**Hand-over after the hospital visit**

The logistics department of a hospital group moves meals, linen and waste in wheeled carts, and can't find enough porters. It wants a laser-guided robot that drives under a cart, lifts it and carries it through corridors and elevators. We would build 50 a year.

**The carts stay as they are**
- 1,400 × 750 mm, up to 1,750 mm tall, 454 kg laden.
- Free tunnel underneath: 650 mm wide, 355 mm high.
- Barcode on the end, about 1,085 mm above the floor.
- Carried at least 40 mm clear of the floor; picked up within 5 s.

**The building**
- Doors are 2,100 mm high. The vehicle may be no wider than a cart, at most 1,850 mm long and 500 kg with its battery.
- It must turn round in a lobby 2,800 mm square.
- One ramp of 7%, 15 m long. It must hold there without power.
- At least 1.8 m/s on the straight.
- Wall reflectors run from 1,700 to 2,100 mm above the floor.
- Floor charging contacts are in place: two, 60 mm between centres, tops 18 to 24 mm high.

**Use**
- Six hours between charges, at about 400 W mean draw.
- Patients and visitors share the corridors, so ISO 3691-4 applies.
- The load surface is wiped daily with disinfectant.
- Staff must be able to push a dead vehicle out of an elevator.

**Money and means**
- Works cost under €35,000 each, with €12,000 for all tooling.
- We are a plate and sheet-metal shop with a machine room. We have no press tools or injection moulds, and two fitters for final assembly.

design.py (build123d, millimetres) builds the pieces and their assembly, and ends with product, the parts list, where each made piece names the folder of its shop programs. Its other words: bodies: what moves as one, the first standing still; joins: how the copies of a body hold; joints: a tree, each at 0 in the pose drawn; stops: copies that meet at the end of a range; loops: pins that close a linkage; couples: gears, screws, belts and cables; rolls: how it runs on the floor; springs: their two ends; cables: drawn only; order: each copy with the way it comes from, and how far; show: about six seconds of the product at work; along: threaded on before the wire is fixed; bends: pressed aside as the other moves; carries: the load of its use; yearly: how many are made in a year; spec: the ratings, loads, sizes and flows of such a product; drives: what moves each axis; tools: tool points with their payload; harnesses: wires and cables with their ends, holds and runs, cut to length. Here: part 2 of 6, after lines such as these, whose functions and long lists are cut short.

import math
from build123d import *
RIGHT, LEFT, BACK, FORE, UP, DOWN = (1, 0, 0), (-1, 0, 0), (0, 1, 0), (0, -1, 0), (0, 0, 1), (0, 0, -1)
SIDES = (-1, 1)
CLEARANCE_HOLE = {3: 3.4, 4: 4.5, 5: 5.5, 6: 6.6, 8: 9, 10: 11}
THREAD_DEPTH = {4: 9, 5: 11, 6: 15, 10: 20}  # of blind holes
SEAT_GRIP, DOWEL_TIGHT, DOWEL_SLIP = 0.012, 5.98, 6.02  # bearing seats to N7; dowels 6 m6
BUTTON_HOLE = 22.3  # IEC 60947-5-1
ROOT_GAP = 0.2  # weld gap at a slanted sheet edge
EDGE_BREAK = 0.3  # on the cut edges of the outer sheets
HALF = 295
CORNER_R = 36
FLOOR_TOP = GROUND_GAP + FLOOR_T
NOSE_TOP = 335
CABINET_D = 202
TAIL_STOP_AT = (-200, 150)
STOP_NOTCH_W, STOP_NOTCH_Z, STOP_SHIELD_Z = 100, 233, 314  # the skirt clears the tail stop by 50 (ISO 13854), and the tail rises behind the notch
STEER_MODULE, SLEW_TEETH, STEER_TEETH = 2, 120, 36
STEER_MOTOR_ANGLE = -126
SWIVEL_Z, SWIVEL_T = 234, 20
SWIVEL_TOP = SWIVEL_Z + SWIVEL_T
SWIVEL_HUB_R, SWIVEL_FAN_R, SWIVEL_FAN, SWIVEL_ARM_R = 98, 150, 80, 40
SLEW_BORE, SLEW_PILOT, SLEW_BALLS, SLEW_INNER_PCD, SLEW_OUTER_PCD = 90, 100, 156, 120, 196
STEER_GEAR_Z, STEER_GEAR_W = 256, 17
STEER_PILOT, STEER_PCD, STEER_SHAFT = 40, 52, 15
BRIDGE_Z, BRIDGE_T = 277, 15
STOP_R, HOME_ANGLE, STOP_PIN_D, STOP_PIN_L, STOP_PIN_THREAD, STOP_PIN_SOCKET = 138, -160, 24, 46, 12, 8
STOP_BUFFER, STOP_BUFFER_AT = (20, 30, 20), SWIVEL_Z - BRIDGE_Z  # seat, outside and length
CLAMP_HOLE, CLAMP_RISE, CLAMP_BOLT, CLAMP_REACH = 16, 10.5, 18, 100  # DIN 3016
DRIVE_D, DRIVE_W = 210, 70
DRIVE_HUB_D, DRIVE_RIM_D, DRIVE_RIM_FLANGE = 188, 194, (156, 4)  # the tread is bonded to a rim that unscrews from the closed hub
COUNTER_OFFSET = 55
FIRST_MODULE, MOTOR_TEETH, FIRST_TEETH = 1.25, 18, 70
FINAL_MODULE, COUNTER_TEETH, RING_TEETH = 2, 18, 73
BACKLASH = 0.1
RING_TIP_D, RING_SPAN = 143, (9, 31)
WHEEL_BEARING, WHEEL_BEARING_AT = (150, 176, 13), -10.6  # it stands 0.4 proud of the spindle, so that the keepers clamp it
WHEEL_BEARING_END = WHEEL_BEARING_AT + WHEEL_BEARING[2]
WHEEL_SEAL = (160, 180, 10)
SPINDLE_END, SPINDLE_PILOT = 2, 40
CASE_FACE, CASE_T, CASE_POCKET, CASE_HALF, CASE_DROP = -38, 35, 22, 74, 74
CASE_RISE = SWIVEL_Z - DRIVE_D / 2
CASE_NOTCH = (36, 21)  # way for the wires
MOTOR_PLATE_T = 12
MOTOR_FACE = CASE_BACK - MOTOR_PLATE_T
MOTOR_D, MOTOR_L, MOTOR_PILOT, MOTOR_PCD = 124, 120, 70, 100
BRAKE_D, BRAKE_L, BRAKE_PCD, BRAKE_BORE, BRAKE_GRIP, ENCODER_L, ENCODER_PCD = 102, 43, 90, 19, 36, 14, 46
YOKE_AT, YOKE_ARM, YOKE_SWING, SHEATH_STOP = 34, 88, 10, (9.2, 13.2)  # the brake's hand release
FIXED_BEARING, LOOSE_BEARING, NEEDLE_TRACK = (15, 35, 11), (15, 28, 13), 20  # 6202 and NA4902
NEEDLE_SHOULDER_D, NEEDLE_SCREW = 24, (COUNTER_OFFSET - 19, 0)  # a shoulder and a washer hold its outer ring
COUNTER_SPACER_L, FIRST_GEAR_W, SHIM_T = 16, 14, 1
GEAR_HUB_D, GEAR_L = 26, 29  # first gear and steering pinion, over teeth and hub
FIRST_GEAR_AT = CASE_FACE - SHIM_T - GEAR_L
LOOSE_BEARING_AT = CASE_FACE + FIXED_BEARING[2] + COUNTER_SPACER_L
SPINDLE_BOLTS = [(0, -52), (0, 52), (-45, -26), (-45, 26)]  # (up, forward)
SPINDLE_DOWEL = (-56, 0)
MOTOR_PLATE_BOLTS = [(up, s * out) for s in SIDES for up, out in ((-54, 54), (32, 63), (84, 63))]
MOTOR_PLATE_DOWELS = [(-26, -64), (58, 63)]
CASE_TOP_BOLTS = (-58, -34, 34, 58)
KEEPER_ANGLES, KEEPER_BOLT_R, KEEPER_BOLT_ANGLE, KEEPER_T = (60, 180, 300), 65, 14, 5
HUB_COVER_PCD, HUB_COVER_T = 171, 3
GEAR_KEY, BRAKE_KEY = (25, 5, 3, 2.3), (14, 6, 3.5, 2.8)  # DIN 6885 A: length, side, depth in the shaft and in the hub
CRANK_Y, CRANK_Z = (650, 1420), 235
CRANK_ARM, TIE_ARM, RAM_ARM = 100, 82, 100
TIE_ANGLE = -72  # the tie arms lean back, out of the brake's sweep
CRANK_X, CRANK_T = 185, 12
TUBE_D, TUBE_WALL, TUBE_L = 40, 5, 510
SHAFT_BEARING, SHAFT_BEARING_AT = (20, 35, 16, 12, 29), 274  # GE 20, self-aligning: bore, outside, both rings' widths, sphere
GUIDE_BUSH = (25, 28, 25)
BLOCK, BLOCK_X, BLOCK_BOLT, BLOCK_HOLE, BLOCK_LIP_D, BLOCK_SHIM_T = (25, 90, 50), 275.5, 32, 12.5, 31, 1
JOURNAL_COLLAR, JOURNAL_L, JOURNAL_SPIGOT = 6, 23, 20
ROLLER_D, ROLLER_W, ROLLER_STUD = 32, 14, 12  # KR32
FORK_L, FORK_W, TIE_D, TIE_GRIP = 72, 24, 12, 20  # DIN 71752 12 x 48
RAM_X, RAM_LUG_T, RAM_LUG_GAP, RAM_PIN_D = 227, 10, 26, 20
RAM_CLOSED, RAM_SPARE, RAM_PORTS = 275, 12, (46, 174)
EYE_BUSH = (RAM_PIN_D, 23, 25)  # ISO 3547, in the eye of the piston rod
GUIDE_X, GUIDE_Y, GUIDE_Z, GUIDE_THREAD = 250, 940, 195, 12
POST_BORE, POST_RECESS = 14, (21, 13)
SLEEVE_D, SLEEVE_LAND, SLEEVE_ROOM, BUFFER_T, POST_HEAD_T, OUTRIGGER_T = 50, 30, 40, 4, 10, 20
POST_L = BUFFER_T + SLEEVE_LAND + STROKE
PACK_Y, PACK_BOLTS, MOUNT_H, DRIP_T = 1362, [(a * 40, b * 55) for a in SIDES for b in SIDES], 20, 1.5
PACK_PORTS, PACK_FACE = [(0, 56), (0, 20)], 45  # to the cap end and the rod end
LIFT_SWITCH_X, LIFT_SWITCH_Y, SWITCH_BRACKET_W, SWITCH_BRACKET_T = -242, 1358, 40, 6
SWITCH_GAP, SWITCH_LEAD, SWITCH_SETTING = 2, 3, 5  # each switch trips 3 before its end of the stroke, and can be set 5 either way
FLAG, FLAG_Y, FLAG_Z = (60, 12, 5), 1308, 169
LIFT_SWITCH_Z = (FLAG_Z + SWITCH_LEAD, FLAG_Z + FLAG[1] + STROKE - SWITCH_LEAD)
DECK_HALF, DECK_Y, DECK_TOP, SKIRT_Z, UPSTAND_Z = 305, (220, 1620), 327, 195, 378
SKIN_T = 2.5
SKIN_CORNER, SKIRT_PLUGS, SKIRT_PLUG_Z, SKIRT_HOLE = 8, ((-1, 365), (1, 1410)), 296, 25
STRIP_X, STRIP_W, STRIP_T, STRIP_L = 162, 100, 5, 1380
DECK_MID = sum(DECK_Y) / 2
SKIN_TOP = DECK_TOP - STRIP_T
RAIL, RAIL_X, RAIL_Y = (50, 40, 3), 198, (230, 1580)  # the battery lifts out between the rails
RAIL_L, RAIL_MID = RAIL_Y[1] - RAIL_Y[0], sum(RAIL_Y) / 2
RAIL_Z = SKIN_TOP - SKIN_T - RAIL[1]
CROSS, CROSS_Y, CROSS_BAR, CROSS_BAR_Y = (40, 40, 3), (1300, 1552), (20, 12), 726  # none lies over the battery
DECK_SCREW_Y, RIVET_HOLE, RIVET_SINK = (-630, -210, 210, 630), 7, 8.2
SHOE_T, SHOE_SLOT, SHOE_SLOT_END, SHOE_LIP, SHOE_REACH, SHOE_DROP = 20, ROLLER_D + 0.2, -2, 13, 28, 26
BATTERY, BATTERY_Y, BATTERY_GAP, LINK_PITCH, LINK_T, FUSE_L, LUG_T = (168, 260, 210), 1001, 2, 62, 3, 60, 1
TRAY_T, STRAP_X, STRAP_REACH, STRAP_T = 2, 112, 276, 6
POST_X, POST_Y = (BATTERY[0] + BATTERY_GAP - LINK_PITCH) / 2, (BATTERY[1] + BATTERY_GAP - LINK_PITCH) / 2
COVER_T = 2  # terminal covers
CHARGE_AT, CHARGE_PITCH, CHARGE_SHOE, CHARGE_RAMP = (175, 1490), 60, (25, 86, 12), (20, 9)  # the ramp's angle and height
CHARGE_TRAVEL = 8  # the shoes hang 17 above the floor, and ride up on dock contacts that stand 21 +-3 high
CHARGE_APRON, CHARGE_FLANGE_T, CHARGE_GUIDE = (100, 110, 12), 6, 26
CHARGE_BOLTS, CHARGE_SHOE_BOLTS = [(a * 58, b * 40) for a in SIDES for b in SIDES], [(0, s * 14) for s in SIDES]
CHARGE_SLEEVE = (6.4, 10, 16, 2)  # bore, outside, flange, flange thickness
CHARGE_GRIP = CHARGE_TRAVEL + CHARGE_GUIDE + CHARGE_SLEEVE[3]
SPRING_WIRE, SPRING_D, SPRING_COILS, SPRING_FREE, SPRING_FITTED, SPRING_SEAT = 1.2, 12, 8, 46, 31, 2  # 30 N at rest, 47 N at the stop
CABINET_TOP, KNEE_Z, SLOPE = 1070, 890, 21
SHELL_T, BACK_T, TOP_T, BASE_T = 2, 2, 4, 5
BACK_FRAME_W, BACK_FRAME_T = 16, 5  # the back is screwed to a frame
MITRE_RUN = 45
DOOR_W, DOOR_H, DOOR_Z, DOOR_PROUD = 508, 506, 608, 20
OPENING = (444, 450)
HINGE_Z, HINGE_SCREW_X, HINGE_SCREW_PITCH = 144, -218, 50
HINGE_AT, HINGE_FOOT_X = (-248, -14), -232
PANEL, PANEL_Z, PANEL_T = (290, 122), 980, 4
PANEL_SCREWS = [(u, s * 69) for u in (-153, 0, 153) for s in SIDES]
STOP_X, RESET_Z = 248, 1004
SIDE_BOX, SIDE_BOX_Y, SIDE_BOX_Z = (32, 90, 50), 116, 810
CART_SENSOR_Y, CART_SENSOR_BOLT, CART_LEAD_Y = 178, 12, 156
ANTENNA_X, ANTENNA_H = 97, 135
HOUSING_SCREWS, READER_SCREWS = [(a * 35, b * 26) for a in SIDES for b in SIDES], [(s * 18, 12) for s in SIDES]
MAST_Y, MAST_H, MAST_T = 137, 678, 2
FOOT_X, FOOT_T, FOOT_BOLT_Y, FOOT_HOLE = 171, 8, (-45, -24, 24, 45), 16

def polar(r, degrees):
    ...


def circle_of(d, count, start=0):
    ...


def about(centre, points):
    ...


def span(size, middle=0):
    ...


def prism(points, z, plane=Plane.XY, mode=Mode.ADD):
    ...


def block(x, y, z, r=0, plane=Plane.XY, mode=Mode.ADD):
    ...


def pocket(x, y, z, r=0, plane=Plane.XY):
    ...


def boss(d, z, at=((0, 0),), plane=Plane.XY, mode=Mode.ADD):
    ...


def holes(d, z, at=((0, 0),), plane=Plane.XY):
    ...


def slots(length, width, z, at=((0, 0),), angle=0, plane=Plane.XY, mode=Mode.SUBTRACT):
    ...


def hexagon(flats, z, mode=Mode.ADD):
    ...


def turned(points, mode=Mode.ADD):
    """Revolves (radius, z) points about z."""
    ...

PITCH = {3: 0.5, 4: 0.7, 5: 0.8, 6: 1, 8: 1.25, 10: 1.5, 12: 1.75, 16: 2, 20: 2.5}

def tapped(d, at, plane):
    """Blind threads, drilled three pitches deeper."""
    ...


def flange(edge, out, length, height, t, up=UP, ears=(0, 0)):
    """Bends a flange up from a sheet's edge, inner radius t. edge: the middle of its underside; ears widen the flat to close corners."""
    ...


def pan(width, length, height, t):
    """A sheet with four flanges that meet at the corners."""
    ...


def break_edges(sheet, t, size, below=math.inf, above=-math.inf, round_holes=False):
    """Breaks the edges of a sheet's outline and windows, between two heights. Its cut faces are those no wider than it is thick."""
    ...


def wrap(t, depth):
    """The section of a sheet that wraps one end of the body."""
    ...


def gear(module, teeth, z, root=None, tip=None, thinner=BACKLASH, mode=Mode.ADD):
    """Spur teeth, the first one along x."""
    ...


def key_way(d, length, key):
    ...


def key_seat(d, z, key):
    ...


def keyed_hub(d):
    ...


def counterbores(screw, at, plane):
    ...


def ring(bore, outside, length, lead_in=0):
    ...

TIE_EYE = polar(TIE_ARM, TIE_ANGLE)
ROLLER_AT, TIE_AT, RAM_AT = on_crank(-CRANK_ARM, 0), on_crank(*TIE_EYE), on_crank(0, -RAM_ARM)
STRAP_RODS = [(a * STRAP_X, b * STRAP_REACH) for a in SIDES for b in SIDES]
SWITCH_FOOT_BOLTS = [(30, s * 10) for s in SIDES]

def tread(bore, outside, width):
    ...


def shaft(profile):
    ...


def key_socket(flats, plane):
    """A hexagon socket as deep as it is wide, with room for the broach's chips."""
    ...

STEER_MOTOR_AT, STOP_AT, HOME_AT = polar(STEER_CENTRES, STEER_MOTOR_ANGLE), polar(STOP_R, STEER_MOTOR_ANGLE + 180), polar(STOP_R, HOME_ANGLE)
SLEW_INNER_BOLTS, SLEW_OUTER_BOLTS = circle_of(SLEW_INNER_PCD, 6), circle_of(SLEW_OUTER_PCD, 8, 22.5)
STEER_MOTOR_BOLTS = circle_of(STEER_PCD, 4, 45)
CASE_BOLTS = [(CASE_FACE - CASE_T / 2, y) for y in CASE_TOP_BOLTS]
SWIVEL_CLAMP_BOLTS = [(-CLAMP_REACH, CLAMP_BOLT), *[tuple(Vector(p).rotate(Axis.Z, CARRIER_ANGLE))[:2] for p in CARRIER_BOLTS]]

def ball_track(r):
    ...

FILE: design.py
def make_slewing_gear():
    low, top, r = STEER_GEAR_Z - SWIVEL_TOP, BRIDGE_Z - SWIVEL_TOP, SLEW_BALLS / 2 + 0.1
    with BuildPart() as outer:
        gear(STEER_MODULE, SLEW_TEETH, (low, low + STEER_GEAR_W))
        boss(SLEW_OUTER_PCD + 24, (low + STEER_GEAR_W, top))
        turned([(0, 0), (r, 0), *ball_track(r), (r, top), (0, top)], Mode.SUBTRACT)
        holes(8, (low, top), SLEW_OUTER_BOLTS)
    return outer.part


def make_slewing_inner_ring():
    r = SLEW_BALLS / 2
    with BuildPart() as inner:
        turned([(SLEW_BORE / 2, -3, 3), (SLEW_PILOT / 2 - 0.5, -3), (SLEW_PILOT / 2 - 0.02, -2.5), (SLEW_PILOT / 2 - 0.02, 0), (r, 0), *ball_track(r), (r, 20), (SLEW_BORE / 2, 20, 3)])
        holes(9, (0, 20), SLEW_INNER_BOLTS)
        holes(14.5, (11, 20), SLEW_INNER_BOLTS)
    return inner.part


def make_swivel_plate():
    """The sector's two edges meet the stop pin 4 degrees past the range; the plate carries the home switch."""
    through, edge = (0, SWIVEL_T), [polar(2 * SWIVEL_FAN_R, STEER_MOTOR_ANGLE + a) for a in (-SWIVEL_FAN, 0, SWIVEL_FAN)]
    with BuildPart() as plate:
        with BuildSketch() as shape:
            Circle(SWIVEL_FAN_R)
            Polygon((0, 0), *edge, align=None, mode=Mode.INTERSECT)
            Circle(SWIVEL_HUB_R)
            with Locations(STEER_MOTOR_AT):
                Circle(SWIVEL_ARM_R)
            fillet([v for v in shape.vertices() if abs(v.Y) > 1 and min(abs(math.hypot(v.X, v.Y) - r) for r in (SWIVEL_HUB_R, SWIVEL_FAN_R)) < 0.01], 6)
        extrude(amount=SWIVEL_T)
        holes(SLEW_PILOT, through)
        holes(STEER_PILOT, through, [STEER_MOTOR_AT])
        holes(8, through, SLEW_INNER_BOLTS)
        holes(11, through, CASE_BOLTS)
        counterbores(10, CASE_BOLTS, Plane.XY.offset(SWIVEL_T))
        holes(5.5, through, about(STEER_MOTOR_AT, STEER_MOTOR_BOLTS))
        counterbores(5, about(STEER_MOTOR_AT, STEER_MOTOR_BOLTS), Plane.XY.offset(SWIVEL_T))
        holes(5, through, SWIVEL_CLAMP_BOLTS)
        holes(12, through, [HOME_AT])
    return plate.part


def make_steering_motor():
    """Hangs from its flange: gearbox, motor with its encoder, and a terminal box on the side."""
    with BuildPart() as motor:
        turned([(0, -188), (50, -188, 4), (50, -58, 4), (31, -58), (31, 0), (STEER_PILOT / 2 - 0.02, 0), (STEER_PILOT / 2 - 0.02, 4.5), (STEER_PILOT / 2 - 0.5, 5), (0, 5)])
        block((-70, -25), span(44, -20), (-158, -92), 4)
        holes(18.1, (-30, 5))
        holes(40.2, (-40.1, -29.9))
        holes(5, (-10, 0), STEER_MOTOR_BOLTS)
    return motor.part


PINION_TOP = STEER_GEAR_Z + STEER_GEAR_W - SWIVEL_Z


def make_steering_shaft():
    seat, clip, r = PINION_TOP - GEAR_L, PINION_TOP, STEER_SHAFT / 2
    with BuildPart() as output:
        shaft([(20, -40), (20, -30), (9, -30), (9, seat), (r, seat), (r, clip), (7.15, clip), (7.15, clip + 1.1), (r, clip + 1.1), (r, clip + 2.2), (r - 0.4, clip + 2.6)])
        key_seat(STEER_SHAFT, seat + GEAR_L / 2, GEAR_KEY)
    return output.part


def make_steering_pinion():
    with BuildPart() as pinion:
        gear(STEER_MODULE, STEER_TEETH, (0, STEER_GEAR_W))
        keyed_hub(STEER_SHAFT)
    return pinion.part


STOP_PIN_PROFILE = [(STOP_BUFFER[0] / 2 - 1, -STOP_PIN_L), (STOP_BUFFER[0] / 2 + 1, 2 - STOP_PIN_L), (STOP_BUFFER[0] / 2 + 1, STOP_BUFFER_AT + 4), (STOP_PIN_D / 2, STOP_BUFFER_AT + 5), (STOP_PIN_D / 2, 0),
                    (STOP_PIN_THREAD / 2, 0), (STOP_PIN_THREAD / 2, BRIDGE_T - 0.7), (STOP_PIN_THREAD / 2 - 0.7, BRIDGE_T)]
STOP_PIN_RELIEF, STOP_PIN_GROOVE = (10.6, (0, 2)), (STOP_BUFFER[0], (STOP_BUFFER_AT, STOP_BUFFER_AT + STOP_BUFFER[2]))


def groove(d, z):
    turned([(d / 2, z[0]), (d, z[0]), (d, z[1]), (d / 2, z[1])], Mode.SUBTRACT)


def make_stop_pin():
    with BuildPart() as pin:
        shaft(STOP_PIN_PROFILE)
        groove(*STOP_PIN_RELIEF)
        groove(*STOP_PIN_GROOVE)
        key_socket(STOP_PIN_SOCKET, Plane.XY.reverse().offset(STOP_PIN_L))
    return pin.part


def make_proximity_switch():
    """M12 x 1; senses along -z, and its lead leaves sideways at the top."""
    with BuildPart() as switch:
        boss(12, (0, 48))
        chamfer(switch.edges().filter_by(GeomType.CIRCLE), 0.6)
    return switch.part


def make_cable_clamp():
    """A rubber-lined band round the bundle, which runs along y; its screw closes it."""
    with BuildPart() as clamp:
        block((0, CLAMP_BOLT + 6), span(12), (0, 2))
        boss(2 * CLAMP_RISE, span(14), [(0, CLAMP_RISE)], Plane.XZ)
        holes(CLAMP_HOLE, span(14), [(0, CLAMP_RISE)], Plane.XZ)
        holes(5.5, (0, 2), [(CLAMP_BOLT, 0)])
    return clamp.part


# ---------------------------------------------------------------- traction: z along the axle, x up

COUNTER_AT = [(COUNTER_OFFSET, 0)]
KEEPER_BOLTS = [polar(KEEPER_BOLT_R, a + s * KEEPER_BOLT_ANGLE) for a in KEEPER_ANGLES for s in SIDES]
MOTOR_BOLTS, BRAKE_BOLTS, ENCODER_BOLTS, HUB_COVER_BOLTS = circle_of(MOTOR_PCD, 4, 45), circle_of(BRAKE_PCD, 3, 60), circle_of(ENCODER_PCD, 2, 90), circle_of(HUB_COVER_PCD, 6)
GEAR_ROOM_D, PINION_ROOM_D, COUNTER_WAY_D = FIRST_MODULE * (FIRST_TEETH + 2) + 6, SPINDLE_PILOT + 6, FIXED_BEARING[1] - 7
SNAP_GROOVE = (179, 2.65)
RING_ROOT_R, RING_RELIEF_D, HUB_SHOULDER_D = FINAL_MODULE * (RING_TEETH / 2 + 1.25), 154, 169


def underside(z):
    """A plane that looks along -z; its y is the piece's -y."""
    return Plane(origin=(0, 0, z), x_dir=RIGHT, z_dir=DOWN)


def flipped(points):
    return [(x, -y) for x, y in points]


def case_outline(top):
    return [(top, CASE_HALF), (-CASE_DROP, CASE_HALF, 25), (-CASE_DROP, -CASE_HALF, 25), (top, -CASE_HALF)]


def make_gear_case():
    """Open towards the motor, at z = 0. Both gear stages are packed with grease; flange sealant closes the case and the hub."""
    through, (notch_w, notch_h) = (0, CASE_T), CASE_NOTCH
    notch = [(CASE_RISE, -notch_w / 2), (CASE_RISE - notch_h, -notch_w / 2, 11), (CASE_RISE - notch_h, notch_w / 2, 11), (CASE_RISE, notch_w / 2)]
    with BuildPart() as case:
        prism(case_outline(CASE_RISE) + notch, through)
        with BuildSketch() as room:
            with Locations(*COUNTER_AT):
                Circle(GEAR_ROOM_D / 2)
            Circle(PINION_ROOM_D / 2)
        extrude(room.sketch, amount=CASE_POCKET, mode=Mode.SUBTRACT)
        holes(SPINDLE_PILOT, through)
        holes(COUNTER_WAY_D, through, COUNTER_AT)
        holes(11, through, SPINDLE_BOLTS)
        counterbores(10, flipped(SPINDLE_BOLTS), underside(0))
        holes(DOWEL_TIGHT, through, [SPINDLE_DOWEL, *MOTOR_PLATE_DOWELS])
        tapped(6, flipped(MOTOR_PLATE_BOLTS), underside(0))
        tapped(10, [(y, CASE_T / 2) for y in CASE_TOP_BOLTS], Plane.YZ.offset(CASE_RISE))
    return case.part


def make_motor_plate():
    through = (0, MOTOR_PLATE_T)
    with BuildPart() as plate:
        prism(case_outline(CASE_RISE - CASE_NOTCH[1] - 1), through)
        holes(MOTOR_PILOT, through)
        holes(6.6, through, MOTOR_PLATE_BOLTS + MOTOR_BOLTS)
        counterbores(6, MOTOR_BOLTS, Plane.XY.offset(MOTOR_PLATE_T))
        holes(DOWEL_SLIP, through, MOTOR_PLATE_DOWELS)
    return plate.part


SPINDLE_SEAT, HUB_SEAT = WHEEL_BEARING[0] - 0.03, WHEEL_BEARING[1] - 0.02  # g6 and M7: the outer ring turns
SPINDLE_PROFILE = [(SPINDLE_PILOT / 2 - 1, CASE_FACE - 8), (SPINDLE_PILOT / 2 - 0.01, CASE_FACE - 7), (SPINDLE_PILOT / 2 - 0.01, CASE_FACE), (WHEEL_SEAL[0] / 2 - 0.5, CASE_FACE),
                   (WHEEL_SEAL[0] / 2, CASE_FACE + 0.5), (WHEEL_SEAL[0] / 2, WHEEL_BEARING_AT - 4), (WHEEL_SEAL[0] / 2 - 1.5, WHEEL_BEARING_AT),
                   (SPINDLE_SEAT / 2, WHEEL_BEARING_AT), (SPINDLE_SEAT / 2, SPINDLE_END - 1), (SPINDLE_SEAT / 2 - 1, SPINDLE_END)]


def make_wheel_spindle():
    with BuildPart() as spindle:
        shaft(SPINDLE_PROFILE)
        holes(NEEDLE_SHOULDER_D, (CASE_FACE, SPINDLE_END), COUNTER_AT)
        holes(LOOSE_BEARING[1] - SEAT_GRIP, (LOOSE_BEARING_AT, SPINDLE_END), COUNTER_AT)
        holes(FIXED_BEARING[1] - SEAT_GRIP, (CASE_FACE, CASE_FACE + FIXED_BEARING[2]), COUNTER_AT)
        holes(10 - PITCH[10], (CASE_FACE, SPINDLE_END), SPINDLE_BOLTS)
        holes(10, (CASE_FACE, CASE_FACE + THREAD_DEPTH[10]), SPINDLE_BOLTS)
        holes(DOWEL_SLIP, (CASE_FACE, SPINDLE_END), [SPINDLE_DOWEL])
        tapped(6, KEEPER_BOLTS, Plane.XY.offset(SPINDLE_END))
        tapped(5, [NEEDLE_SCREW], Plane.XY.offset(SPINDLE_END))
    return spindle.part


HUB_BORE_PROFILE = [(WHEEL_SEAL[1] / 2 + 0.5, -DRIVE_W / 2), (WHEEL_SEAL[1] / 2, 1.5 - DRIVE_W / 2), (WHEEL_SEAL[1] / 2, WHEEL_SEAL[2] - DRIVE_W / 2), (WHEEL_BEARING[1] / 2 + 0.5, WHEEL_SEAL[2] - DRIVE_W / 2),
                    (HUB_SEAT / 2, WHEEL_SEAL[2] + 1 - DRIVE_W / 2), (HUB_SEAT / 2, WHEEL_BEARING_END), (HUB_SHOULDER_D / 2, WHEEL_BEARING_END), (HUB_SHOULDER_D / 2, RING_SPAN[0]),
                    (RING_TIP_D / 2, RING_SPAN[0]), (RING_TIP_D / 2, RING_SPAN[1]), (RING_RELIEF_D / 2, RING_SPAN[1]), (RING_RELIEF_D / 2, DRIVE_W / 2)]

HUB_OUTSIDE = [(DRIVE_HUB_D / 2 - 0.5, DRIVE_W / 2), (DRIVE_HUB_D / 2 - 0.04, DRIVE_W / 2 - 1), (DRIVE_HUB_D / 2 - 0.04, 0.5 - DRIVE_W / 2), (DRIVE_HUB_D / 2 - 0.5, -DRIVE_W / 2)]
RIM_SEAT, RIM_BOLTS = DRIVE_W / 2 + HUB_COVER_T, circle_of(HUB_COVER_PCD, 6, 30)
RIM_FACE = RIM_SEAT + DRIVE_RIM_FLANGE[1]
RIM_BORE_PROFILE = [(DRIVE_HUB_D / 2 + 0.6, -DRIVE_W / 2), (DRIVE_HUB_D / 2, 1 - DRIVE_W / 2), (DRIVE_HUB_D / 2, RIM_SEAT), (DRIVE_RIM_FLANGE[0] / 2, RIM_SEAT), (DRIVE_RIM_FLANGE[0] / 2, RIM_FACE)]
RIM_HOLES = ((CLEARANCE_HOLE[5], RIM_BOLTS), (10.5, HUB_COVER_BOLTS))


def make_drive_hub():
    with BuildPart() as hub:
        turned([*HUB_BORE_PROFILE, *HUB_OUTSIDE])
        holes(SNAP_GROOVE[0], (WHEEL_BEARING_AT - SNAP_GROOVE[1], WHEEL_BEARING_AT))
        tapped(5, HUB_COVER_BOLTS + RIM_BOLTS, Plane.XY.offset(DRIVE_W / 2))
        gear(FINAL_MODULE, RING_TEETH, RING_SPAN, RING_TIP_D / 2 - 0.5, RING_ROOT_R, -BACKLASH, Mode.SUBTRACT)
    return hub.part


def make_drive_rim():
    with BuildPart() as band:
        turned([*RIM_BORE_PROFILE, (DRIVE_RIM_D / 2, RIM_FACE), (DRIVE_RIM_D / 2, -DRIVE_W / 2)])
        for d, points in RIM_HOLES:
            holes(d, (RIM_SEAT, RIM_FACE), points)
    return band.part


def make_drive_tyre():
    return tread(DRIVE_RIM_D, DRIVE_D, DRIVE_W)


def make_hub_cover():
    with BuildPart() as cover:
        boss(DRIVE_HUB_D - 2, (0, HUB_COVER_T))
        holes(5.5, (0, HUB_COVER_T), HUB_COVER_BOLTS + RIM_BOLTS)
    return cover.part


def make_bearing_keeper():
    """One of three straps, heel on the spindle, that clamp the wheel bearing's inner ring; each passes through the ring gear."""
    with BuildPart() as keeper:
        boss(WHEEL_BEARING[0] + 7, (0, KEEPER_T))
        block((KEEPER_BOLT_R - 20, WHEEL_BEARING[0]), span(52), (0, KEEPER_T), 3, mode=Mode.INTERSECT)
        holes(6.6, (0, KEEPER_T), [polar(KEEPER_BOLT_R, s * KEEPER_BOLT_ANGLE) for s in SIDES])
    return keeper.part


def make_wheel_seal():
    lip, seat, width = WHEEL_SEAL[0] / 2, WHEEL_SEAL[1] / 2, WHEEL_SEAL[2]
    with BuildPart() as seal:
        turned([(lip + 2, 0), (seat, 0), (seat, width - 0.5), (seat - 0.5, width), (seat - 2, width), (seat - 2, 2), (lip + 3.5, 2), (lip + 3, 8), (lip + 1, 8), (lip, 6.5)])
    return seal.part


COUNTER_SHOULDER = LOOSE_BEARING_AT + LOOSE_BEARING[2]
COUNTER_GROOVE = (14.3, 1.3)  # DIN 471; the groove is one blade wide
COUNTER_SEAT = FIXED_BEARING[0] + 0.011  # m5
COUNTER_PROFILE = [(COUNTER_SEAT / 2 - 0.6, FIRST_GEAR_AT - 3.5), (COUNTER_SEAT / 2, FIRST_GEAR_AT - 2.9), (COUNTER_SEAT / 2, COUNTER_SHOULDER), (10, COUNTER_SHOULDER), (10, RING_SPAN[0])]


def make_countershaft():
    with BuildPart() as counter:
        shaft(COUNTER_PROFILE)
        groove(COUNTER_GROOVE[0], (FIRST_GEAR_AT - COUNTER_GROOVE[1], FIRST_GEAR_AT))
        key_seat(FIXED_BEARING[0], FIRST_GEAR_AT + GEAR_L / 2, GEAR_KEY)
        gear(FINAL_MODULE, COUNTER_TEETH, RING_SPAN)
    return counter.part


COUNTER_SPACER = (FIXED_BEARING[0] + 0.25, NEEDLE_TRACK - 0.5, COUNTER_SPACER_L)


def make_counter_spacer():
    return ring(*COUNTER_SPACER, 0.3)


def make_first_gear():
    with BuildPart() as wheel:
        gear(FIRST_MODULE, FIRST_TEETH, (0, FIRST_GEAR_W))
        keyed_hub(FIXED_BEARING[0])
    return wheel.part


def make_traction_stator():
    """Frame, magnets and end shields; the flange lies at z = 0."""
    r = MOTOR_D / 2
    with BuildPart() as frame:
        turned([(8.55, -MOTOR_L), (r, -MOTOR_L, 1), (r, 0, 1), (MOTOR_PILOT / 2 - 0.02, 0), (MOTOR_PILOT / 2 - 0.02, 2.5), (MOTOR_PILOT / 2 - 0.5, 3), (8.55, 3)])
        holes(81, (14 - MOTOR_L, -14))
        holes(20.1, (-MOTOR_L, 14 - MOTOR_L))
        block((r - 20, r + 2), (-44, 17), (-116, -78), 3)  # connection box
        block((r - 4, r + 10), span(30), (-102, -80), 3)  # lead outlet
        block(span(22), (r - 6, r + 2), (-110, -80))  # rating plate
        holes(6, (-13, 0), MOTOR_BOLTS)
        holes(5, (-MOTOR_L, 12 - MOTOR_L), BRAKE_BOLTS)
    return frame.part


BRAKE_KEY_AT = -MOTOR_L - 10


def make_traction_rotor():
    """Armature, with the pinion cut on its shaft."""
    teeth, tail = FIRST_GEAR_AT - MOTOR_FACE, -MOTOR_L - BRAKE_L
    with BuildPart() as rotor:
        shaft([(4, tail - 10), (4, tail + 2), (BRAKE_BORE / 2, tail + 2), (BRAKE_BORE / 2, -MOTOR_L - 0.2), (10, -MOTOR_L - 0.2), (10, 14.1 - MOTOR_L), (22, 14.1 - MOTOR_L), (22, 34 - MOTOR_L),
               (40, 34 - MOTOR_L), (40, -18), (12, -18), (12, -14.1), (8.5, -14.1), (8.5, teeth - 1)])
        key_seat(BRAKE_BORE, BRAKE_KEY_AT, BRAKE_KEY)
        gear(FIRST_MODULE, MOTOR_TEETH, (teeth - 1, teeth + FIRST_GEAR_W + 1))
    return rotor.part


def make_brake_body():
    """z points away from the motor."""
    with BuildPart() as body:
        turned([(19, 9.2), (BRAKE_D / 2, 9.2), (BRAKE_D / 2, BRAKE_L, 2), (12, BRAKE_L), (12, 24), (19, 24)])
        boss(9, (0, 9.2), BRAKE_BOLTS)
        for s in SIDES:
            boss(8, sorted((s * (BRAKE_D / 2 - 2), s * (BRAKE_D / 2 + 4))), [(0, YOKE_AT)], Plane.YZ)
        block(span(14), (BRAKE_D / 2 - 6, YOKE_ARM + 7), SHEATH_STOP, 3)
        holes(5.2, SHEATH_STOP, [(0, YOKE_ARM)])
        holes(5.4, (0, BRAKE_L), BRAKE_BOLTS)
        holes(9.2, (BRAKE_GRIP, BRAKE_L), BRAKE_BOLTS)
        holes(3, (BRAKE_L - 8, BRAKE_L), ENCODER_BOLTS)
    return body.part


def make_brake_yoke():
    """Pivots about x; pulled towards the motor, it draws the armature plate off the disc."""
    r = BRAKE_D / 2 + 1
    with BuildPart() as yoke:
        for reach, mode in ((r + 3, Mode.ADD), (r, Mode.SUBTRACT)):
            prism([(-reach, -7), (reach, -7), (reach, reach + 5, reach - 1), (-reach, reach + 5, reach - 1)], span(14), mode=mode)
        block(span(14), (r + 6, YOKE_ARM + 7), span(4))
        holes(8.1, span(2 * r + 8), plane=Plane.YZ)
        holes(5.2, span(4), [(0, YOKE_ARM)])
    return yoke.part


def make_brake_disc():
    with BuildPart() as disc:
        turned([(BRAKE_BORE / 2, 0.2), (38, 0.2), (38, 9.1), (17, 9.1), (17, 20), (BRAKE_BORE / 2, 20)])
        key_way(BRAKE_BORE, 20, BRAKE_KEY)
    return disc.part


def make_encoder_housing():
    with BuildPart() as housing:
        boss(38, (0, ENCODER_L))
        slots(ENCODER_PCD + 8, 8, (0, 3), angle=90, mode=Mode.ADD)
        holes(30, (0, ENCODER_L - 2))
        holes(3.4, (0, 3), ENCODER_BOLTS)
    return housing.part


def make_encoder_disc():
    with BuildPart() as disc:
        turned([(4, 1), (7, 1), (7, 6), (13.5, 6), (13.5, 7), (4, 7)])
    return disc.part



def lever(reach, angle, hub, tip, t):
    """An arm from a hub at the origin, its sides tangent to both ends."""
    lean = 90 - math.degrees(math.asin((hub - tip) / reach))
    end = polar(reach, angle)
    boss(2 * hub, span(t))
    boss(2 * tip, span(t), [end])
    prism([polar(hub, angle - lean), *about(end, [polar(tip, angle - lean), polar(tip, angle + lean)]), polar(hub, angle + lean)], span(t))


def make_cross_tube():
    return ring(TUBE_D - 2 * TUBE_WALL, TUBE_D, TUBE_L)


JOURNAL_SEAT, JOURNAL_SHOULDER = SHAFT_BEARING[0] + 0.012, SHAFT_BEARING_AT - (TUBE_L + SHAFT_BEARING[2]) / 2  # m6
JOURNAL_PROFILE = [(TUBE_D / 2 - TUBE_WALL - 1.1, -JOURNAL_SPIGOT), (TUBE_D / 2 - TUBE_WALL - 0.15, 1 - JOURNAL_SPIGOT), (TUBE_D / 2 - TUBE_WALL - 0.15, 0), (TUBE_D / 2 - 1, 0),
                   (TUBE_D / 2 - 1, JOURNAL_COLLAR), (12, JOURNAL_COLLAR), (12, JOURNAL_SHOULDER), (JOURNAL_SEAT / 2, JOURNAL_SHOULDER),
                   (JOURNAL_SEAT / 2, JOURNAL_COLLAR + JOURNAL_L - 1), (JOURNAL_SEAT / 2 - 1, JOURNAL_COLLAR + JOURNAL_L)]
BLOCK_SEAT = (SHAFT_BEARING[1] - SEAT_GRIP, SHAFT_BEARING_AT + SHAFT_BEARING[3] / 2 - BLOCK_X + BLOCK[0] / 2)  # diameter and depth


def make_journal():
    with BuildPart() as journal:
        shaft(JOURNAL_PROFILE)
    return journal.part


def make_bell_crank():
    with BuildPart() as crank:
        lever(CRANK_ARM, 180, 32, 15, CRANK_T)
        lever(TIE_ARM, TIE_ANGLE, 32, 15, CRANK_T)
        holes(TUBE_D + 0.3, span(CRANK_T))
        holes(ROLLER_STUD, span(CRANK_T), [(-CRANK_ARM, 0)])
        holes(TIE_D + 2, span(CRANK_T), [TIE_EYE])
    return crank.part


def make_ram_lever():
    with BuildPart() as arm:
        lever(RAM_ARM, -90, 32, 20, RAM_LUG_T)
        holes(TUBE_D + 0.3, span(RAM_LUG_T))
        holes(RAM_PIN_D, span(RAM_LUG_T), [(0, -RAM_ARM)])
    return arm.part


def make_bearing_block():
    width, length, height = BLOCK
    with BuildPart() as housing:
        block(span(width), span(length), span(height))
        holes(BLOCK_LIP_D, span(width), plane=Plane.YZ)
        holes(BLOCK_SEAT[0], (width / 2 - BLOCK_SEAT[1], width / 2), plane=Plane.YZ)
        holes(BLOCK_HOLE, span(height), [(0, s * BLOCK_BOLT) for s in SIDES])
    return housing.part


def make_block_shim():
    """Picked from 0.5 to 2 thick, so that all four rollers stand level."""
    with BuildPart() as shim:
        block(span(BLOCK[0]), span(BLOCK[1]), (0, BLOCK_SHIM_T), 2)
        holes(10.5, (0, BLOCK_SHIM_T), [(0, s * BLOCK_BOLT) for s in SIDES])
    return shim.part


def make_roller_stud():
    with BuildPart() as stud:
        shaft([(ROLLER_STUD / 2 - 1, -25), (ROLLER_STUD / 2, -24), (ROLLER_STUD / 2, 0), (11, 0), (11, 2), (8, 2), (8, ROLLER_W), (11, ROLLER_W), (11, ROLLER_W + 2)])
        hexagon(6, (ROLLER_W - 3, ROLLER_W + 2), Mode.SUBTRACT)
    return stud.part


def make_roller():
    with BuildPart() as roller:
        turned([(11.2, 1), (ROLLER_D / 2, 1, 0.6), (ROLLER_D / 2, ROLLER_W + 1, 0.6), (11.2, ROLLER_W + 1), (11.2, ROLLER_W - 0.1), (8.03, ROLLER_W - 0.1), (8.03, 2.1), (11.2, 2.1)])
    return roller.part


def make_fork():
    """The pin lies along z, the rod along x."""
    with BuildPart() as fork:
        prism([(-14, -FORK_W / 2, 8), (FORK_L - 14, -FORK_W / 2), (FORK_L - 14, FORK_W / 2), (-14, FORK_W / 2, 8)], span(FORK_W))
        boss(20, (FORK_L - 14, FORK_L), plane=Plane.YZ)
        pocket((-14, FORK_L - FORK_W), span(FORK_W), span(CRANK_T + 0.6))
        holes(TIE_D, span(FORK_W))
        holes(TIE_D, (FORK_L - FORK_W, FORK_L), plane=Plane.YZ)
    return fork.part


TIE_L = CRANK_Y[1] - CRANK_Y[0] - 2 * (FORK_L - TIE_GRIP)
TIE_THREAD_L = 40


def make_tie_rod():
    with BuildPart() as rod:
        boss(TIE_D, (0, TIE_L))
        chamfer(rod.edges().filter_by(GeomType.CIRCLE), 1)
    return rod.part


TIE_PIN = (TIE_D - 0.05, FORK_W + 0.2, 11.5)  # diameter, grip, groove to DIN 471
RAM_PIN = (RAM_PIN_D - 0.1, RAM_LUG_GAP + 2 * RAM_LUG_T + 0.5, 19)
PIN_HEAD_T, PIN_GROOVE_W = 4, 1.3


def pin_profile(d, grip):
    return [(d / 2 + 2.5, -PIN_HEAD_T), (d / 2 + 3, 0.5 - PIN_HEAD_T), (d / 2 + 3, 0), (d / 2, 0), (d / 2, grip + 3), (d / 2 - 0.8, grip + 3.8)]


def headed_pin(d, grip, groove_d):
    with BuildPart() as pin:
        shaft(pin_profile(d, grip))
        groove(groove_d, (grip, grip + PIN_GROOVE_W))
    return pin.part


def make_tie_pin():
    return headed_pin(*TIE_PIN)


def make_ram_pin():
    return headed_pin(*RAM_PIN)


def cylinder_eye(x, way, bore):
    boss(40, span(25), [(x, 0)], Plane.XZ)
    block(sorted((x, x + way * 24)), span(25), span(32))
    holes(bore, span(25), [(x, 0)], Plane.XZ)


def make_cylinder_barrel():
    with BuildPart() as barrel:
        boss(50, (24, 239), plane=Plane.YZ)
        chamfer(barrel.edges().filter_by(GeomType.CIRCLE), 2)
        boss(21, (0, 35), [(x, 0) for x in RAM_PORTS])
        holes(13.2, (23, 35), [(x, 0) for x in RAM_PORTS])  # G1/4
        holes(5, (0, 23), [(x, 0) for x in RAM_PORTS])
        holes(40, (42, 178), plane=Plane.YZ)
        holes(25.1, (178, 239), plane=Plane.YZ)
        cylinder_eye(0, 1, RAM_PIN_D + 0.1)
    return barrel.part


def make_cylinder_rod():
    with BuildPart() as rod:
        boss(39.9, (42, 74), plane=Plane.YZ)
        boss(25, (74, RAM_CLOSED - 22), plane=Plane.YZ)
        cylinder_eye(RAM_CLOSED, -1, EYE_BUSH[1])
    return rod.part


ELBOW_RISE, ELBOW_REACH = 18, 22


def make_hose_elbow():
    with BuildPart() as elbow:
        boss(13.2, (-10, 0))  # G1/4
        hexagon(19, (0, 7))
        block(span(16), span(16), (7, ELBOW_RISE + 8), 3)
        boss(14, (8, ELBOW_REACH), [(0, ELBOW_RISE)], Plane.YZ)
        holes(5, (-10, ELBOW_RISE + 3))
        holes(4.5, (0, ELBOW_REACH), [(0, ELBOW_RISE)], Plane.YZ)
    return elbow.part


def make_power_pack():
    """Motor, valve block with the gear pump, and tank in a row along x, on a foot plate."""
    axis = [(0, 50)]
    with BuildPart() as pack:
        block(span(104), span(132), (0, 4), 8)
        block(span(60), span(2 * PACK_FACE), (4, 96), 3)
        boss(88, (30, 165), axis, Plane.YZ)
        block(span(90), (6, 104), (-165, -30), 16, Plane.YZ)
        boss(26, (104, 118), [(-125, 12)])  # filler
        boss(34, (96, 140), [(0, -20)])  # lowering solenoid
        boss(20, (96, 114), [(0, 22)])  # relief valve
        holes(13.2, (PACK_FACE - 12, PACK_FACE), PACK_PORTS, Plane.XZ)  # G1/4
        holes(6.6, (0, 4), PACK_BOLTS)
    return pack.part


def make_pack_mount():
    with BuildPart() as mount:
        boss(20, (0, MOUNT_H))
        boss(6, (-10, 0))
        holes(6, (MOUNT_H - 8, MOUNT_H))
    return mount.part


def make_drip_tray():
    with BuildPart() as tray:
        pan(340, 140, 18, DRIP_T)
        holes(6.6, (0, DRIP_T), PACK_BOLTS)
    return tray.part


POST_PROFILE = [(GUIDE_BUSH[0] / 2 - 0.5, 0), (GUIDE_BUSH[0] / 2 - 0.1, 1), (GUIDE_BUSH[0] / 2 - 0.1, POST_L),
                (SLEEVE_ROOM / 2 - 1.5, POST_L), (SLEEVE_ROOM / 2 - 1.5, POST_L + POST_HEAD_T - 1), (SLEEVE_ROOM / 2 - 2.5, POST_L + POST_HEAD_T)]


def make_guide_post():
    """It floats 1 mm on its screw and is tightened with the deck in place; its head ends the deck's stroke."""
    top = POST_L + POST_HEAD_T
    with BuildPart() as post:
        shaft(POST_PROFILE)
        holes(POST_BORE, (0, top))
        holes(POST_RECESS[0], (top - POST_RECESS[1], top))
    return post.part


SLEEVE_L = RAIL_Z + 8 - GUIDE_Z - BUFFER_T
SLEEVE_BORE_PROFILE = [(SLEEVE_ROOM / 2, SLEEVE_L), (SLEEVE_ROOM / 2, SLEEVE_LAND), (GUIDE_BUSH[1] / 2, SLEEVE_LAND), (GUIDE_BUSH[1] / 2, 0.8), (GUIDE_BUSH[1] / 2 + 0.8, 0)]


def make_guide_sleeve():
    with BuildPart() as sleeve:
        turned([*SLEEVE_BORE_PROFILE, (SLEEVE_D / 2, 0), (SLEEVE_D / 2, SLEEVE_L)])
    return sleeve.part


def make_down_stop():
    return ring(GUIDE_BUSH[0], SLEEVE_D, BUFFER_T)


def make_switch_bracket():
    t, y = SWITCH_BRACKET_T, SWITCH_BRACKET_W / 2
    with BuildPart() as bracket:
        prism([(2 * t, -y), (2 * t, y), (40, y, 4), (40, -y, 4)], (0, t))
        flange((2 * t, 0, 0), LEFT, 2 * y, LIFT_SWITCH_Z[1] + 19 - FLOOR_TOP, t)
        holes(6.6, (0, t), SWITCH_FOOT_BOLTS)
        slots(12.4 + 2 * SWITCH_SETTING, 12.4, (0, t), [(0, z - FLOOR_TOP) for z in LIFT_SWITCH_Z], 90, Plane.YZ)
    return bracket.part


def make_switch_flag():
    """A tongue on the deck frame that passes both lift switches."""
    length, height, t = FLAG
    with BuildPart() as flag:
        block((0, length), (0, height), (0, t), 2)
    return flag.part


# ---------------------------------------------------------------- deck

def box_tube(section, length, plane):
    width, height, wall = section
    block(span(width), span(height), span(length), 2 * wall, plane)
    pocket(span(width - 2 * wall), span(height - 2 * wall), span(length), wall, plane)


def make_deck_rail():
    with BuildPart() as rail:
        box_tube(RAIL, RAIL_L, Plane.XZ)
        with Locations(*[(0, DECK_MID - RAIL_MID + y, RAIL[1] / 2) for y in DECK_SCREW_Y]):
            CounterSinkHole(RIVET_HOLE / 2, RIVET_SINK / 2, RAIL[2] + 1, 90)
    return rail.part


CROSS_L = 2 * RAIL_X - RAIL[0]


def make_cross_member():
    with BuildPart() as member:
        box_tube(CROSS, CROSS_L, Plane.YZ)
        holes(4.5, (-CROSS[1] / 2, 0))  # vent for welding
    return member.part


def make_cross_bar():
    with BuildPart() as bar:
        block(span(CROSS_L), span(CROSS_BAR[0]), span(CROSS_BAR[1]))
    return bar.part

def make_roller_shoe():
    """The roller runs in a slot that is open to the rear; the origin is the roller's foremost place."""
    top = RAIL_Z - CRANK_Z - ROLLER_AT[1]
    with BuildPart() as shoe:
        prism([(-32, top), (-32, -SHOE_DROP, 20), (SHOE_LIP, -SHOE_DROP), (SHOE_LIP, 0), (SHOE_REACH, 0), (SHOE_REACH, top)], span(SHOE_T))
        slots(2 * (SHOE_REACH - SHOE_SLOT_END) + SHOE_SLOT, SHOE_SLOT, span(SHOE_T), [(SHOE_REACH, 0)])
    return shoe.part


def make_outrigger():
    root = RAIL_X - RAIL[0] / 2 + 12 - GUIDE_X
    with BuildPart() as plate:
        prism([(root, -50, 5), (36, -36, 25), (36, 36, 25), (root, 50, 5)], (-OUTRIGGER_T, 0))
        holes(SLEEVE_D + 0.3, (-OUTRIGGER_T, 0))
    return plate.part


DECK_SCREWS = [(s * RAIL_X, y) for s in SIDES for y in DECK_SCREW_Y]


def make_deck_skin(edge_break=EDGE_BREAK):
    t, drop = SKIN_T, SKIN_TOP - SKIRT_Z
    x, y, ear = DECK_HALF - 2 * t, DECK_Y[1] - DECK_MID - 2 * t, t - ROOT_GAP
    with BuildPart() as upstand:
        flange((0, -y, -t), FORE, 2 * x, UPSTAND_Z - SKIN_TOP + t, t)
        fillet(upstand.edges().filter_by(Axis.Y).group_by(Axis.Z)[-1], SKIN_CORNER)
        break_edges(upstand, t, edge_break, above=t)
    with BuildPart() as skin:
        block((-x, x), (-y, y), (-t, 0))
        for s in SIDES:
            flange((s * x, 0, 0), (s, 0, 0), 2 * y, drop, t, DOWN, (ear, ear))
        flange((0, y, 0), BACK, 2 * x, drop, t, DOWN, (ear, ear))
        fillet(skin.edges().filter_by(Axis.X).group_by(Axis.Z)[0].group_by(Axis.Y)[0], SKIN_CORNER)
        holes(6.5, (-t, 0), DECK_SCREWS)
        pocket(span(STOP_NOTCH_W, TAIL_STOP_AT[0]), (-drop - 30, STOP_NOTCH_Z - SKIN_TOP), (-y - 3 * t, -y), 12, Plane.XZ)
        for s, at in SKIRT_PLUGS:
            holes(SKIRT_HOLE, sorted((0, s * DECK_HALF)), [(at - DECK_MID, SKIRT_PLUG_Z - SKIN_TOP)], Plane.YZ)
        break_edges(skin, t, edge_break, below=-3 * t)
        add(upstand.part)
    return skin.part


def make_deck_strip():
    with BuildPart() as strip:
        block(span(STRIP_W), span(STRIP_L), (0, STRIP_T), 10)
        holes(11, (0, STRIP_T), [(RAIL_X - STRIP_X, y) for y in DECK_SCREW_Y])
    return strip.part


# ---------------------------------------------------------------- battery and charging

def make_battery():
    width, length, height = BATTERY
    posts = [(POST_X, s * POST_Y) for s in SIDES]
    with BuildPart() as battery:
        block(span(width), span(length), (0, height), 6)
        boss(18, (height, height + 3), posts)
        holes(6, (height - 9, height + 3), posts)
    return battery.part


def make_battery_tray():
    t, x, y, tab = TRAY_T, BATTERY[0] + BATTERY_GAP, BATTERY[1] + BATTERY_GAP, STRAP_REACH + 13
    with BuildPart() as tray:
        block((-x, x), (-tab, tab), (0, t))
        for s in SIDES:
            pocket(span(150), sorted((s * y, s * tab)), (0, t))
            flange((s * x, 0, 0), (s, 0, 0), 2 * tab, 30, t)
            flange((0, s * y, 0), (0, s, 0), 142, 30, t)
        slots(12, 4, (0, t), [(a * 73, b * y) for a in SIDES for b in SIDES], 90)  # bend reliefs
        holes(9, (0, t), STRAP_RODS)
    return tray.part


def make_battery_strap():
    with BuildPart() as strap:
        block(span(30), span(2 * STRAP_REACH + 26), (0, STRAP_T), 5)
        holes(9, (0, STRAP_T), [(0, s * STRAP_REACH) for s in SIDES])
    return strap.part


def make_battery_link():
    with BuildPart() as link:
        slots(LINK_PITCH + 22, 20, (0, LINK_T), mode=Mode.ADD)
        holes(7, (0, LINK_T), LINK_SCREWS)
    return link.part


def make_main_fuse():
    """Its tongue is screwed to the positive post."""
    with BuildPart() as fuse:
        block((-10, 20), span(18), (0, LINK_T), 3)
        block((14, FUSE_L), span(24), (0, 20), 3)
        holes(6.6, (0, LINK_T))
        holes(7.5, (FUSE_L - 10, FUSE_L), [(0, 10)], Plane.YZ)
    return fuse.part


def make_terminal_cover(screws, skirt):
    """A rubber boot, pushed onto the heads of the terminal screws; z = 0 lies under the heads."""
    length = screws[-1][0] - screws[0][0] + 23
    with BuildPart() as cover:
        slots(length + 2 * COVER_T, 21 + 2 * COVER_T, (-skirt, 6 + COVER_T), mode=Mode.ADD)
        slots(length, 21, (-skirt, 0.5))
        holes(9.8, (0, 6), screws)
        if len(screws) == 1:
            pocket((7, length), span(19), (-skirt, 6))  # way for the lug
    return cover.part


CHARGE_POLES, LINK_SCREWS = [(s * CHARGE_PITCH / 2, 0) for s in SIDES], [(s * LINK_PITCH / 2, 0) for s in SIDES]


def make_charge_block():
    """Its apron fills the floor's window and stands 2 below the steel, with a ramp at each end."""
    width, length, depth = CHARGE_APRON
    with BuildPart() as insulator:
        block(span(width), span(length), (-depth, 0), 6)
        for s in SIDES:
            prism([(s * length / 2, 3 - depth), (s * length / 2, -depth), (s * (length / 2 - 50), -depth)], span(width), Plane.YZ, Mode.SUBTRACT)
        block(span(width + 32), span(length), (0, CHARGE_FLANGE_T), 6)
        for x, _ in CHARGE_POLES:
            block(span(22, x), span(48), (0, CHARGE_GUIDE), 8)
            pocket(span(CHARGE_SHOE[0] + 1.5, x), span(CHARGE_SHOE[1] + 1.5), (-depth, 0), 1)
            holes(CHARGE_SLEEVE[1] + 0.4, (0, CHARGE_GUIDE), about((x, 0), CHARGE_SHOE_BOLTS))
        holes(SPRING_D + 1, (0, SPRING_FITTED - CHARGE_TRAVEL - SPRING_SEAT), CHARGE_POLES)
        holes(10.3, (0, CHARGE_FLANGE_T), CHARGE_BOLTS)
    return insulator.part


CHARGE_SLEEVE_PROFILE = [(CHARGE_SLEEVE[1] / 2 - 0.3, 0), (CHARGE_SLEEVE[1] / 2, 0.3), (CHARGE_SLEEVE[1] / 2, CHARGE_TRAVEL + CHARGE_GUIDE),
                         (CHARGE_SLEEVE[2] / 2, CHARGE_TRAVEL + CHARGE_GUIDE), (CHARGE_SLEEVE[2] / 2, CHARGE_GRIP)]


def make_charge_sleeve():
    """Clamped between lug and shoe, it carries the current and slides in the block; its flange is the shoe's lower stop."""
    with BuildPart() as sleeve:
        shaft(CHARGE_SLEEVE_PROFILE)
        holes(CHARGE_SLEEVE[0], (0, CHARGE_GRIP))
    return sleeve.part


def charge_shoe_outline():
    (_, length, height), (angle, rise) = CHARGE_SHOE, CHARGE_RAMP
    half = [(length / 2, 0), (length / 2, rise - height), (length / 2 - rise / math.tan(math.radians(angle)), -height)]
    return half + [(-y, z) for y, z in reversed(half)]


def make_charge_shoe():
    width, _, height = CHARGE_SHOE
    with BuildPart() as shoe:
        prism(charge_shoe_outline(), span(width), Plane.YZ)
        holes(6, (-height, 0), CHARGE_SHOE_BOLTS)
        holes(SPRING_D + 1, (-SPRING_SEAT, 0))
    return shoe.part


def make_charge_spring():
    return ring(SPRING_D - 2 * SPRING_WIRE, SPRING_D, SPRING_FITTED)


# ---------------------------------------------------------------- cabinet

SLOPE_UP = (0, math.sin(math.radians(SLOPE)), math.cos(math.radians(SLOPE)))
SLOPE_OUT = (0, -SLOPE_UP[2], SLOPE_UP[1])
SLOPE_IN = (0, SLOPE_UP[2], -SLOPE_UP[1])
HOOD_SECTION = Plane(origin=(0, 0, 0), x_dir=RIGHT, z_dir=SLOPE_UP)
HOOD_H = CABINET_TOP - TOP_T - KNEE_Z
MITRE_DROP = MITRE_RUN * math.tan(math.radians(SLOPE / 2))
PANEL_Y = (PANEL_Z - KNEE_Z) * math.tan(math.radians(SLOPE))
BACK_Y = CABINET_D - BACK_T
CART_SENSOR_BOLTS = [(CART_SENSOR_Y, SIDE_BOX_Z + s * CART_SENSOR_BOLT) for s in SIDES]


def mitre(lift):
    """The seam between shell and hood, seen from the side, from the knee."""
    return [(-MITRE_RUN, MITRE_DROP + lift), (MITRE_RUN, lift - MITRE_DROP), (CABINET_D, -MITRE_DROP)]


def make_cabinet_shell(edge_break=EDGE_BREAK):
    """Front and both sides; the origin lies at the knee."""
    foot, knee, face = NOSE_TOP - KNEE_Z, (0, -KNEE_Z), (-SHELL_T, 0)
    with BuildPart() as form:
        prism(wrap(SHELL_T, CABINET_D)[:4], (foot, MITRE_DROP))
        prism([*mitre(-2 * ROOT_GAP), (CABINET_D, foot), (-MITRE_RUN, foot)], (-HALF - 1, HALF + 1), Plane.YZ, Mode.INTERSECT)
    with BuildPart() as shell:
        thicken([skin for skin in form.faces().sort_by(Axis.Y)[:-1] if abs(skin.normal_at().Z) < 0.001], -SHELL_T)
        pocket(span(OPENING[0]), span(OPENING[1], DOOR_Z - KNEE_Z), face, 8, Plane.XZ)
        holes(4.5, face, about(knee, [(HINGE_FOOT_X, DOOR_Z + a * HINGE_Z + b * 7) for a in SIDES for b in SIDES]), Plane.XZ)
        holes(3.4, (-HALF, HALF), about(knee, CART_SENSOR_BOLTS), Plane.YZ)
        holes(13, (-HALF, HALF), about(knee, [(CART_LEAD_Y, SIDE_BOX_Z)]), Plane.YZ)
        break_edges(shell, SHELL_T, edge_break)
    return shell.part


def make_hood(edge_break=EDGE_BREAK):
    face = Plane(origin=(0, PANEL_Y, PANEL_Z - KNEE_Z), x_dir=RIGHT, z_dir=SLOPE_OUT)
    with BuildPart() as form:
        prism(wrap(SHELL_T, 2 * CABINET_D)[:4], (-20, 300), HOOD_SECTION)
        prism([*mitre(2 * ROOT_GAP), (CABINET_D, HOOD_H), (-MITRE_RUN, HOOD_H)], (-HALF - 1, HALF + 1), Plane.YZ, Mode.INTERSECT)
    with BuildPart() as hood:
        thicken([skin for skin in form.faces() if abs(skin.normal_at().dot(Vector(SLOPE_UP))) < 0.001], -SHELL_T)
        pocket(span(PANEL[0]), span(PANEL[1]), (-SHELL_T - 1, 1), 3, face)
        holes(4.5, (-SHELL_T - 1, 1), PANEL_SCREWS, face)
        holes(BUTTON_HOLE, (-HALF, HALF), [(MAST_Y, RESET_Z - KNEE_Z)], Plane.YZ)
        break_edges(hood, SHELL_T, edge_break)
    return hood.part


MAST_BOLTS = [(s * FOOT_X, y) for s in SIDES for y in FOOT_BOLT_Y]


def make_cabinet_top(edge_break=EDGE_BREAK):
    """The origin lies under the mast's middle."""
    front, back, through = HOOD_H * math.tan(math.radians(SLOPE)) - MAST_Y, CABINET_D - MAST_Y, (-TOP_T, 0)
    with BuildPart() as top:
        prism([(-HALF, back), (-HALF, front, CORNER_R + 1), (HALF, front, CORNER_R + 1), (HALF, back)], through)
        holes(BUTTON_HOLE, through, [(s * STOP_X, 0) for s in SIDES])
        holes(9, through, MAST_BOLTS)
        holes(FOOT_HOLE + 2, through, [(s * FOOT_X, 0) for s in SIDES])
        holes(10.3, through, [(s * ANTENNA_X, 0) for s in SIDES])
        holes(14, through)
        holes(4.5, through, HOUSING_SCREWS + READER_SCREWS)
        break_edges(top, TOP_T, edge_break)
    return top.part


BACK_HALF, BACK_TOP = HALF - SHELL_T, CABINET_TOP - TOP_T
BACK_SCREWS = [(s * (BACK_HALF - BACK_FRAME_W / 2), z) for s in SIDES for z in range(360, 1041, 170)] + [(x, BACK_TOP - BACK_FRAME_W / 2) for x in (-180, -60, 60, 180)]


def make_back_frame():
    x, foot, w = BACK_HALF, NOSE_TOP + BASE_T, BACK_FRAME_W
    with BuildPart() as frame:
        prism([(-x, foot), (-x, BACK_TOP), (x, BACK_TOP), (x, foot), (x - w, foot), (x - w, BACK_TOP - w, 10), (w - x, BACK_TOP - w, 10), (w - x, foot)], (0, BACK_FRAME_T))
        holes(5, (0, BACK_FRAME_T), BACK_SCREWS)
    return frame.part
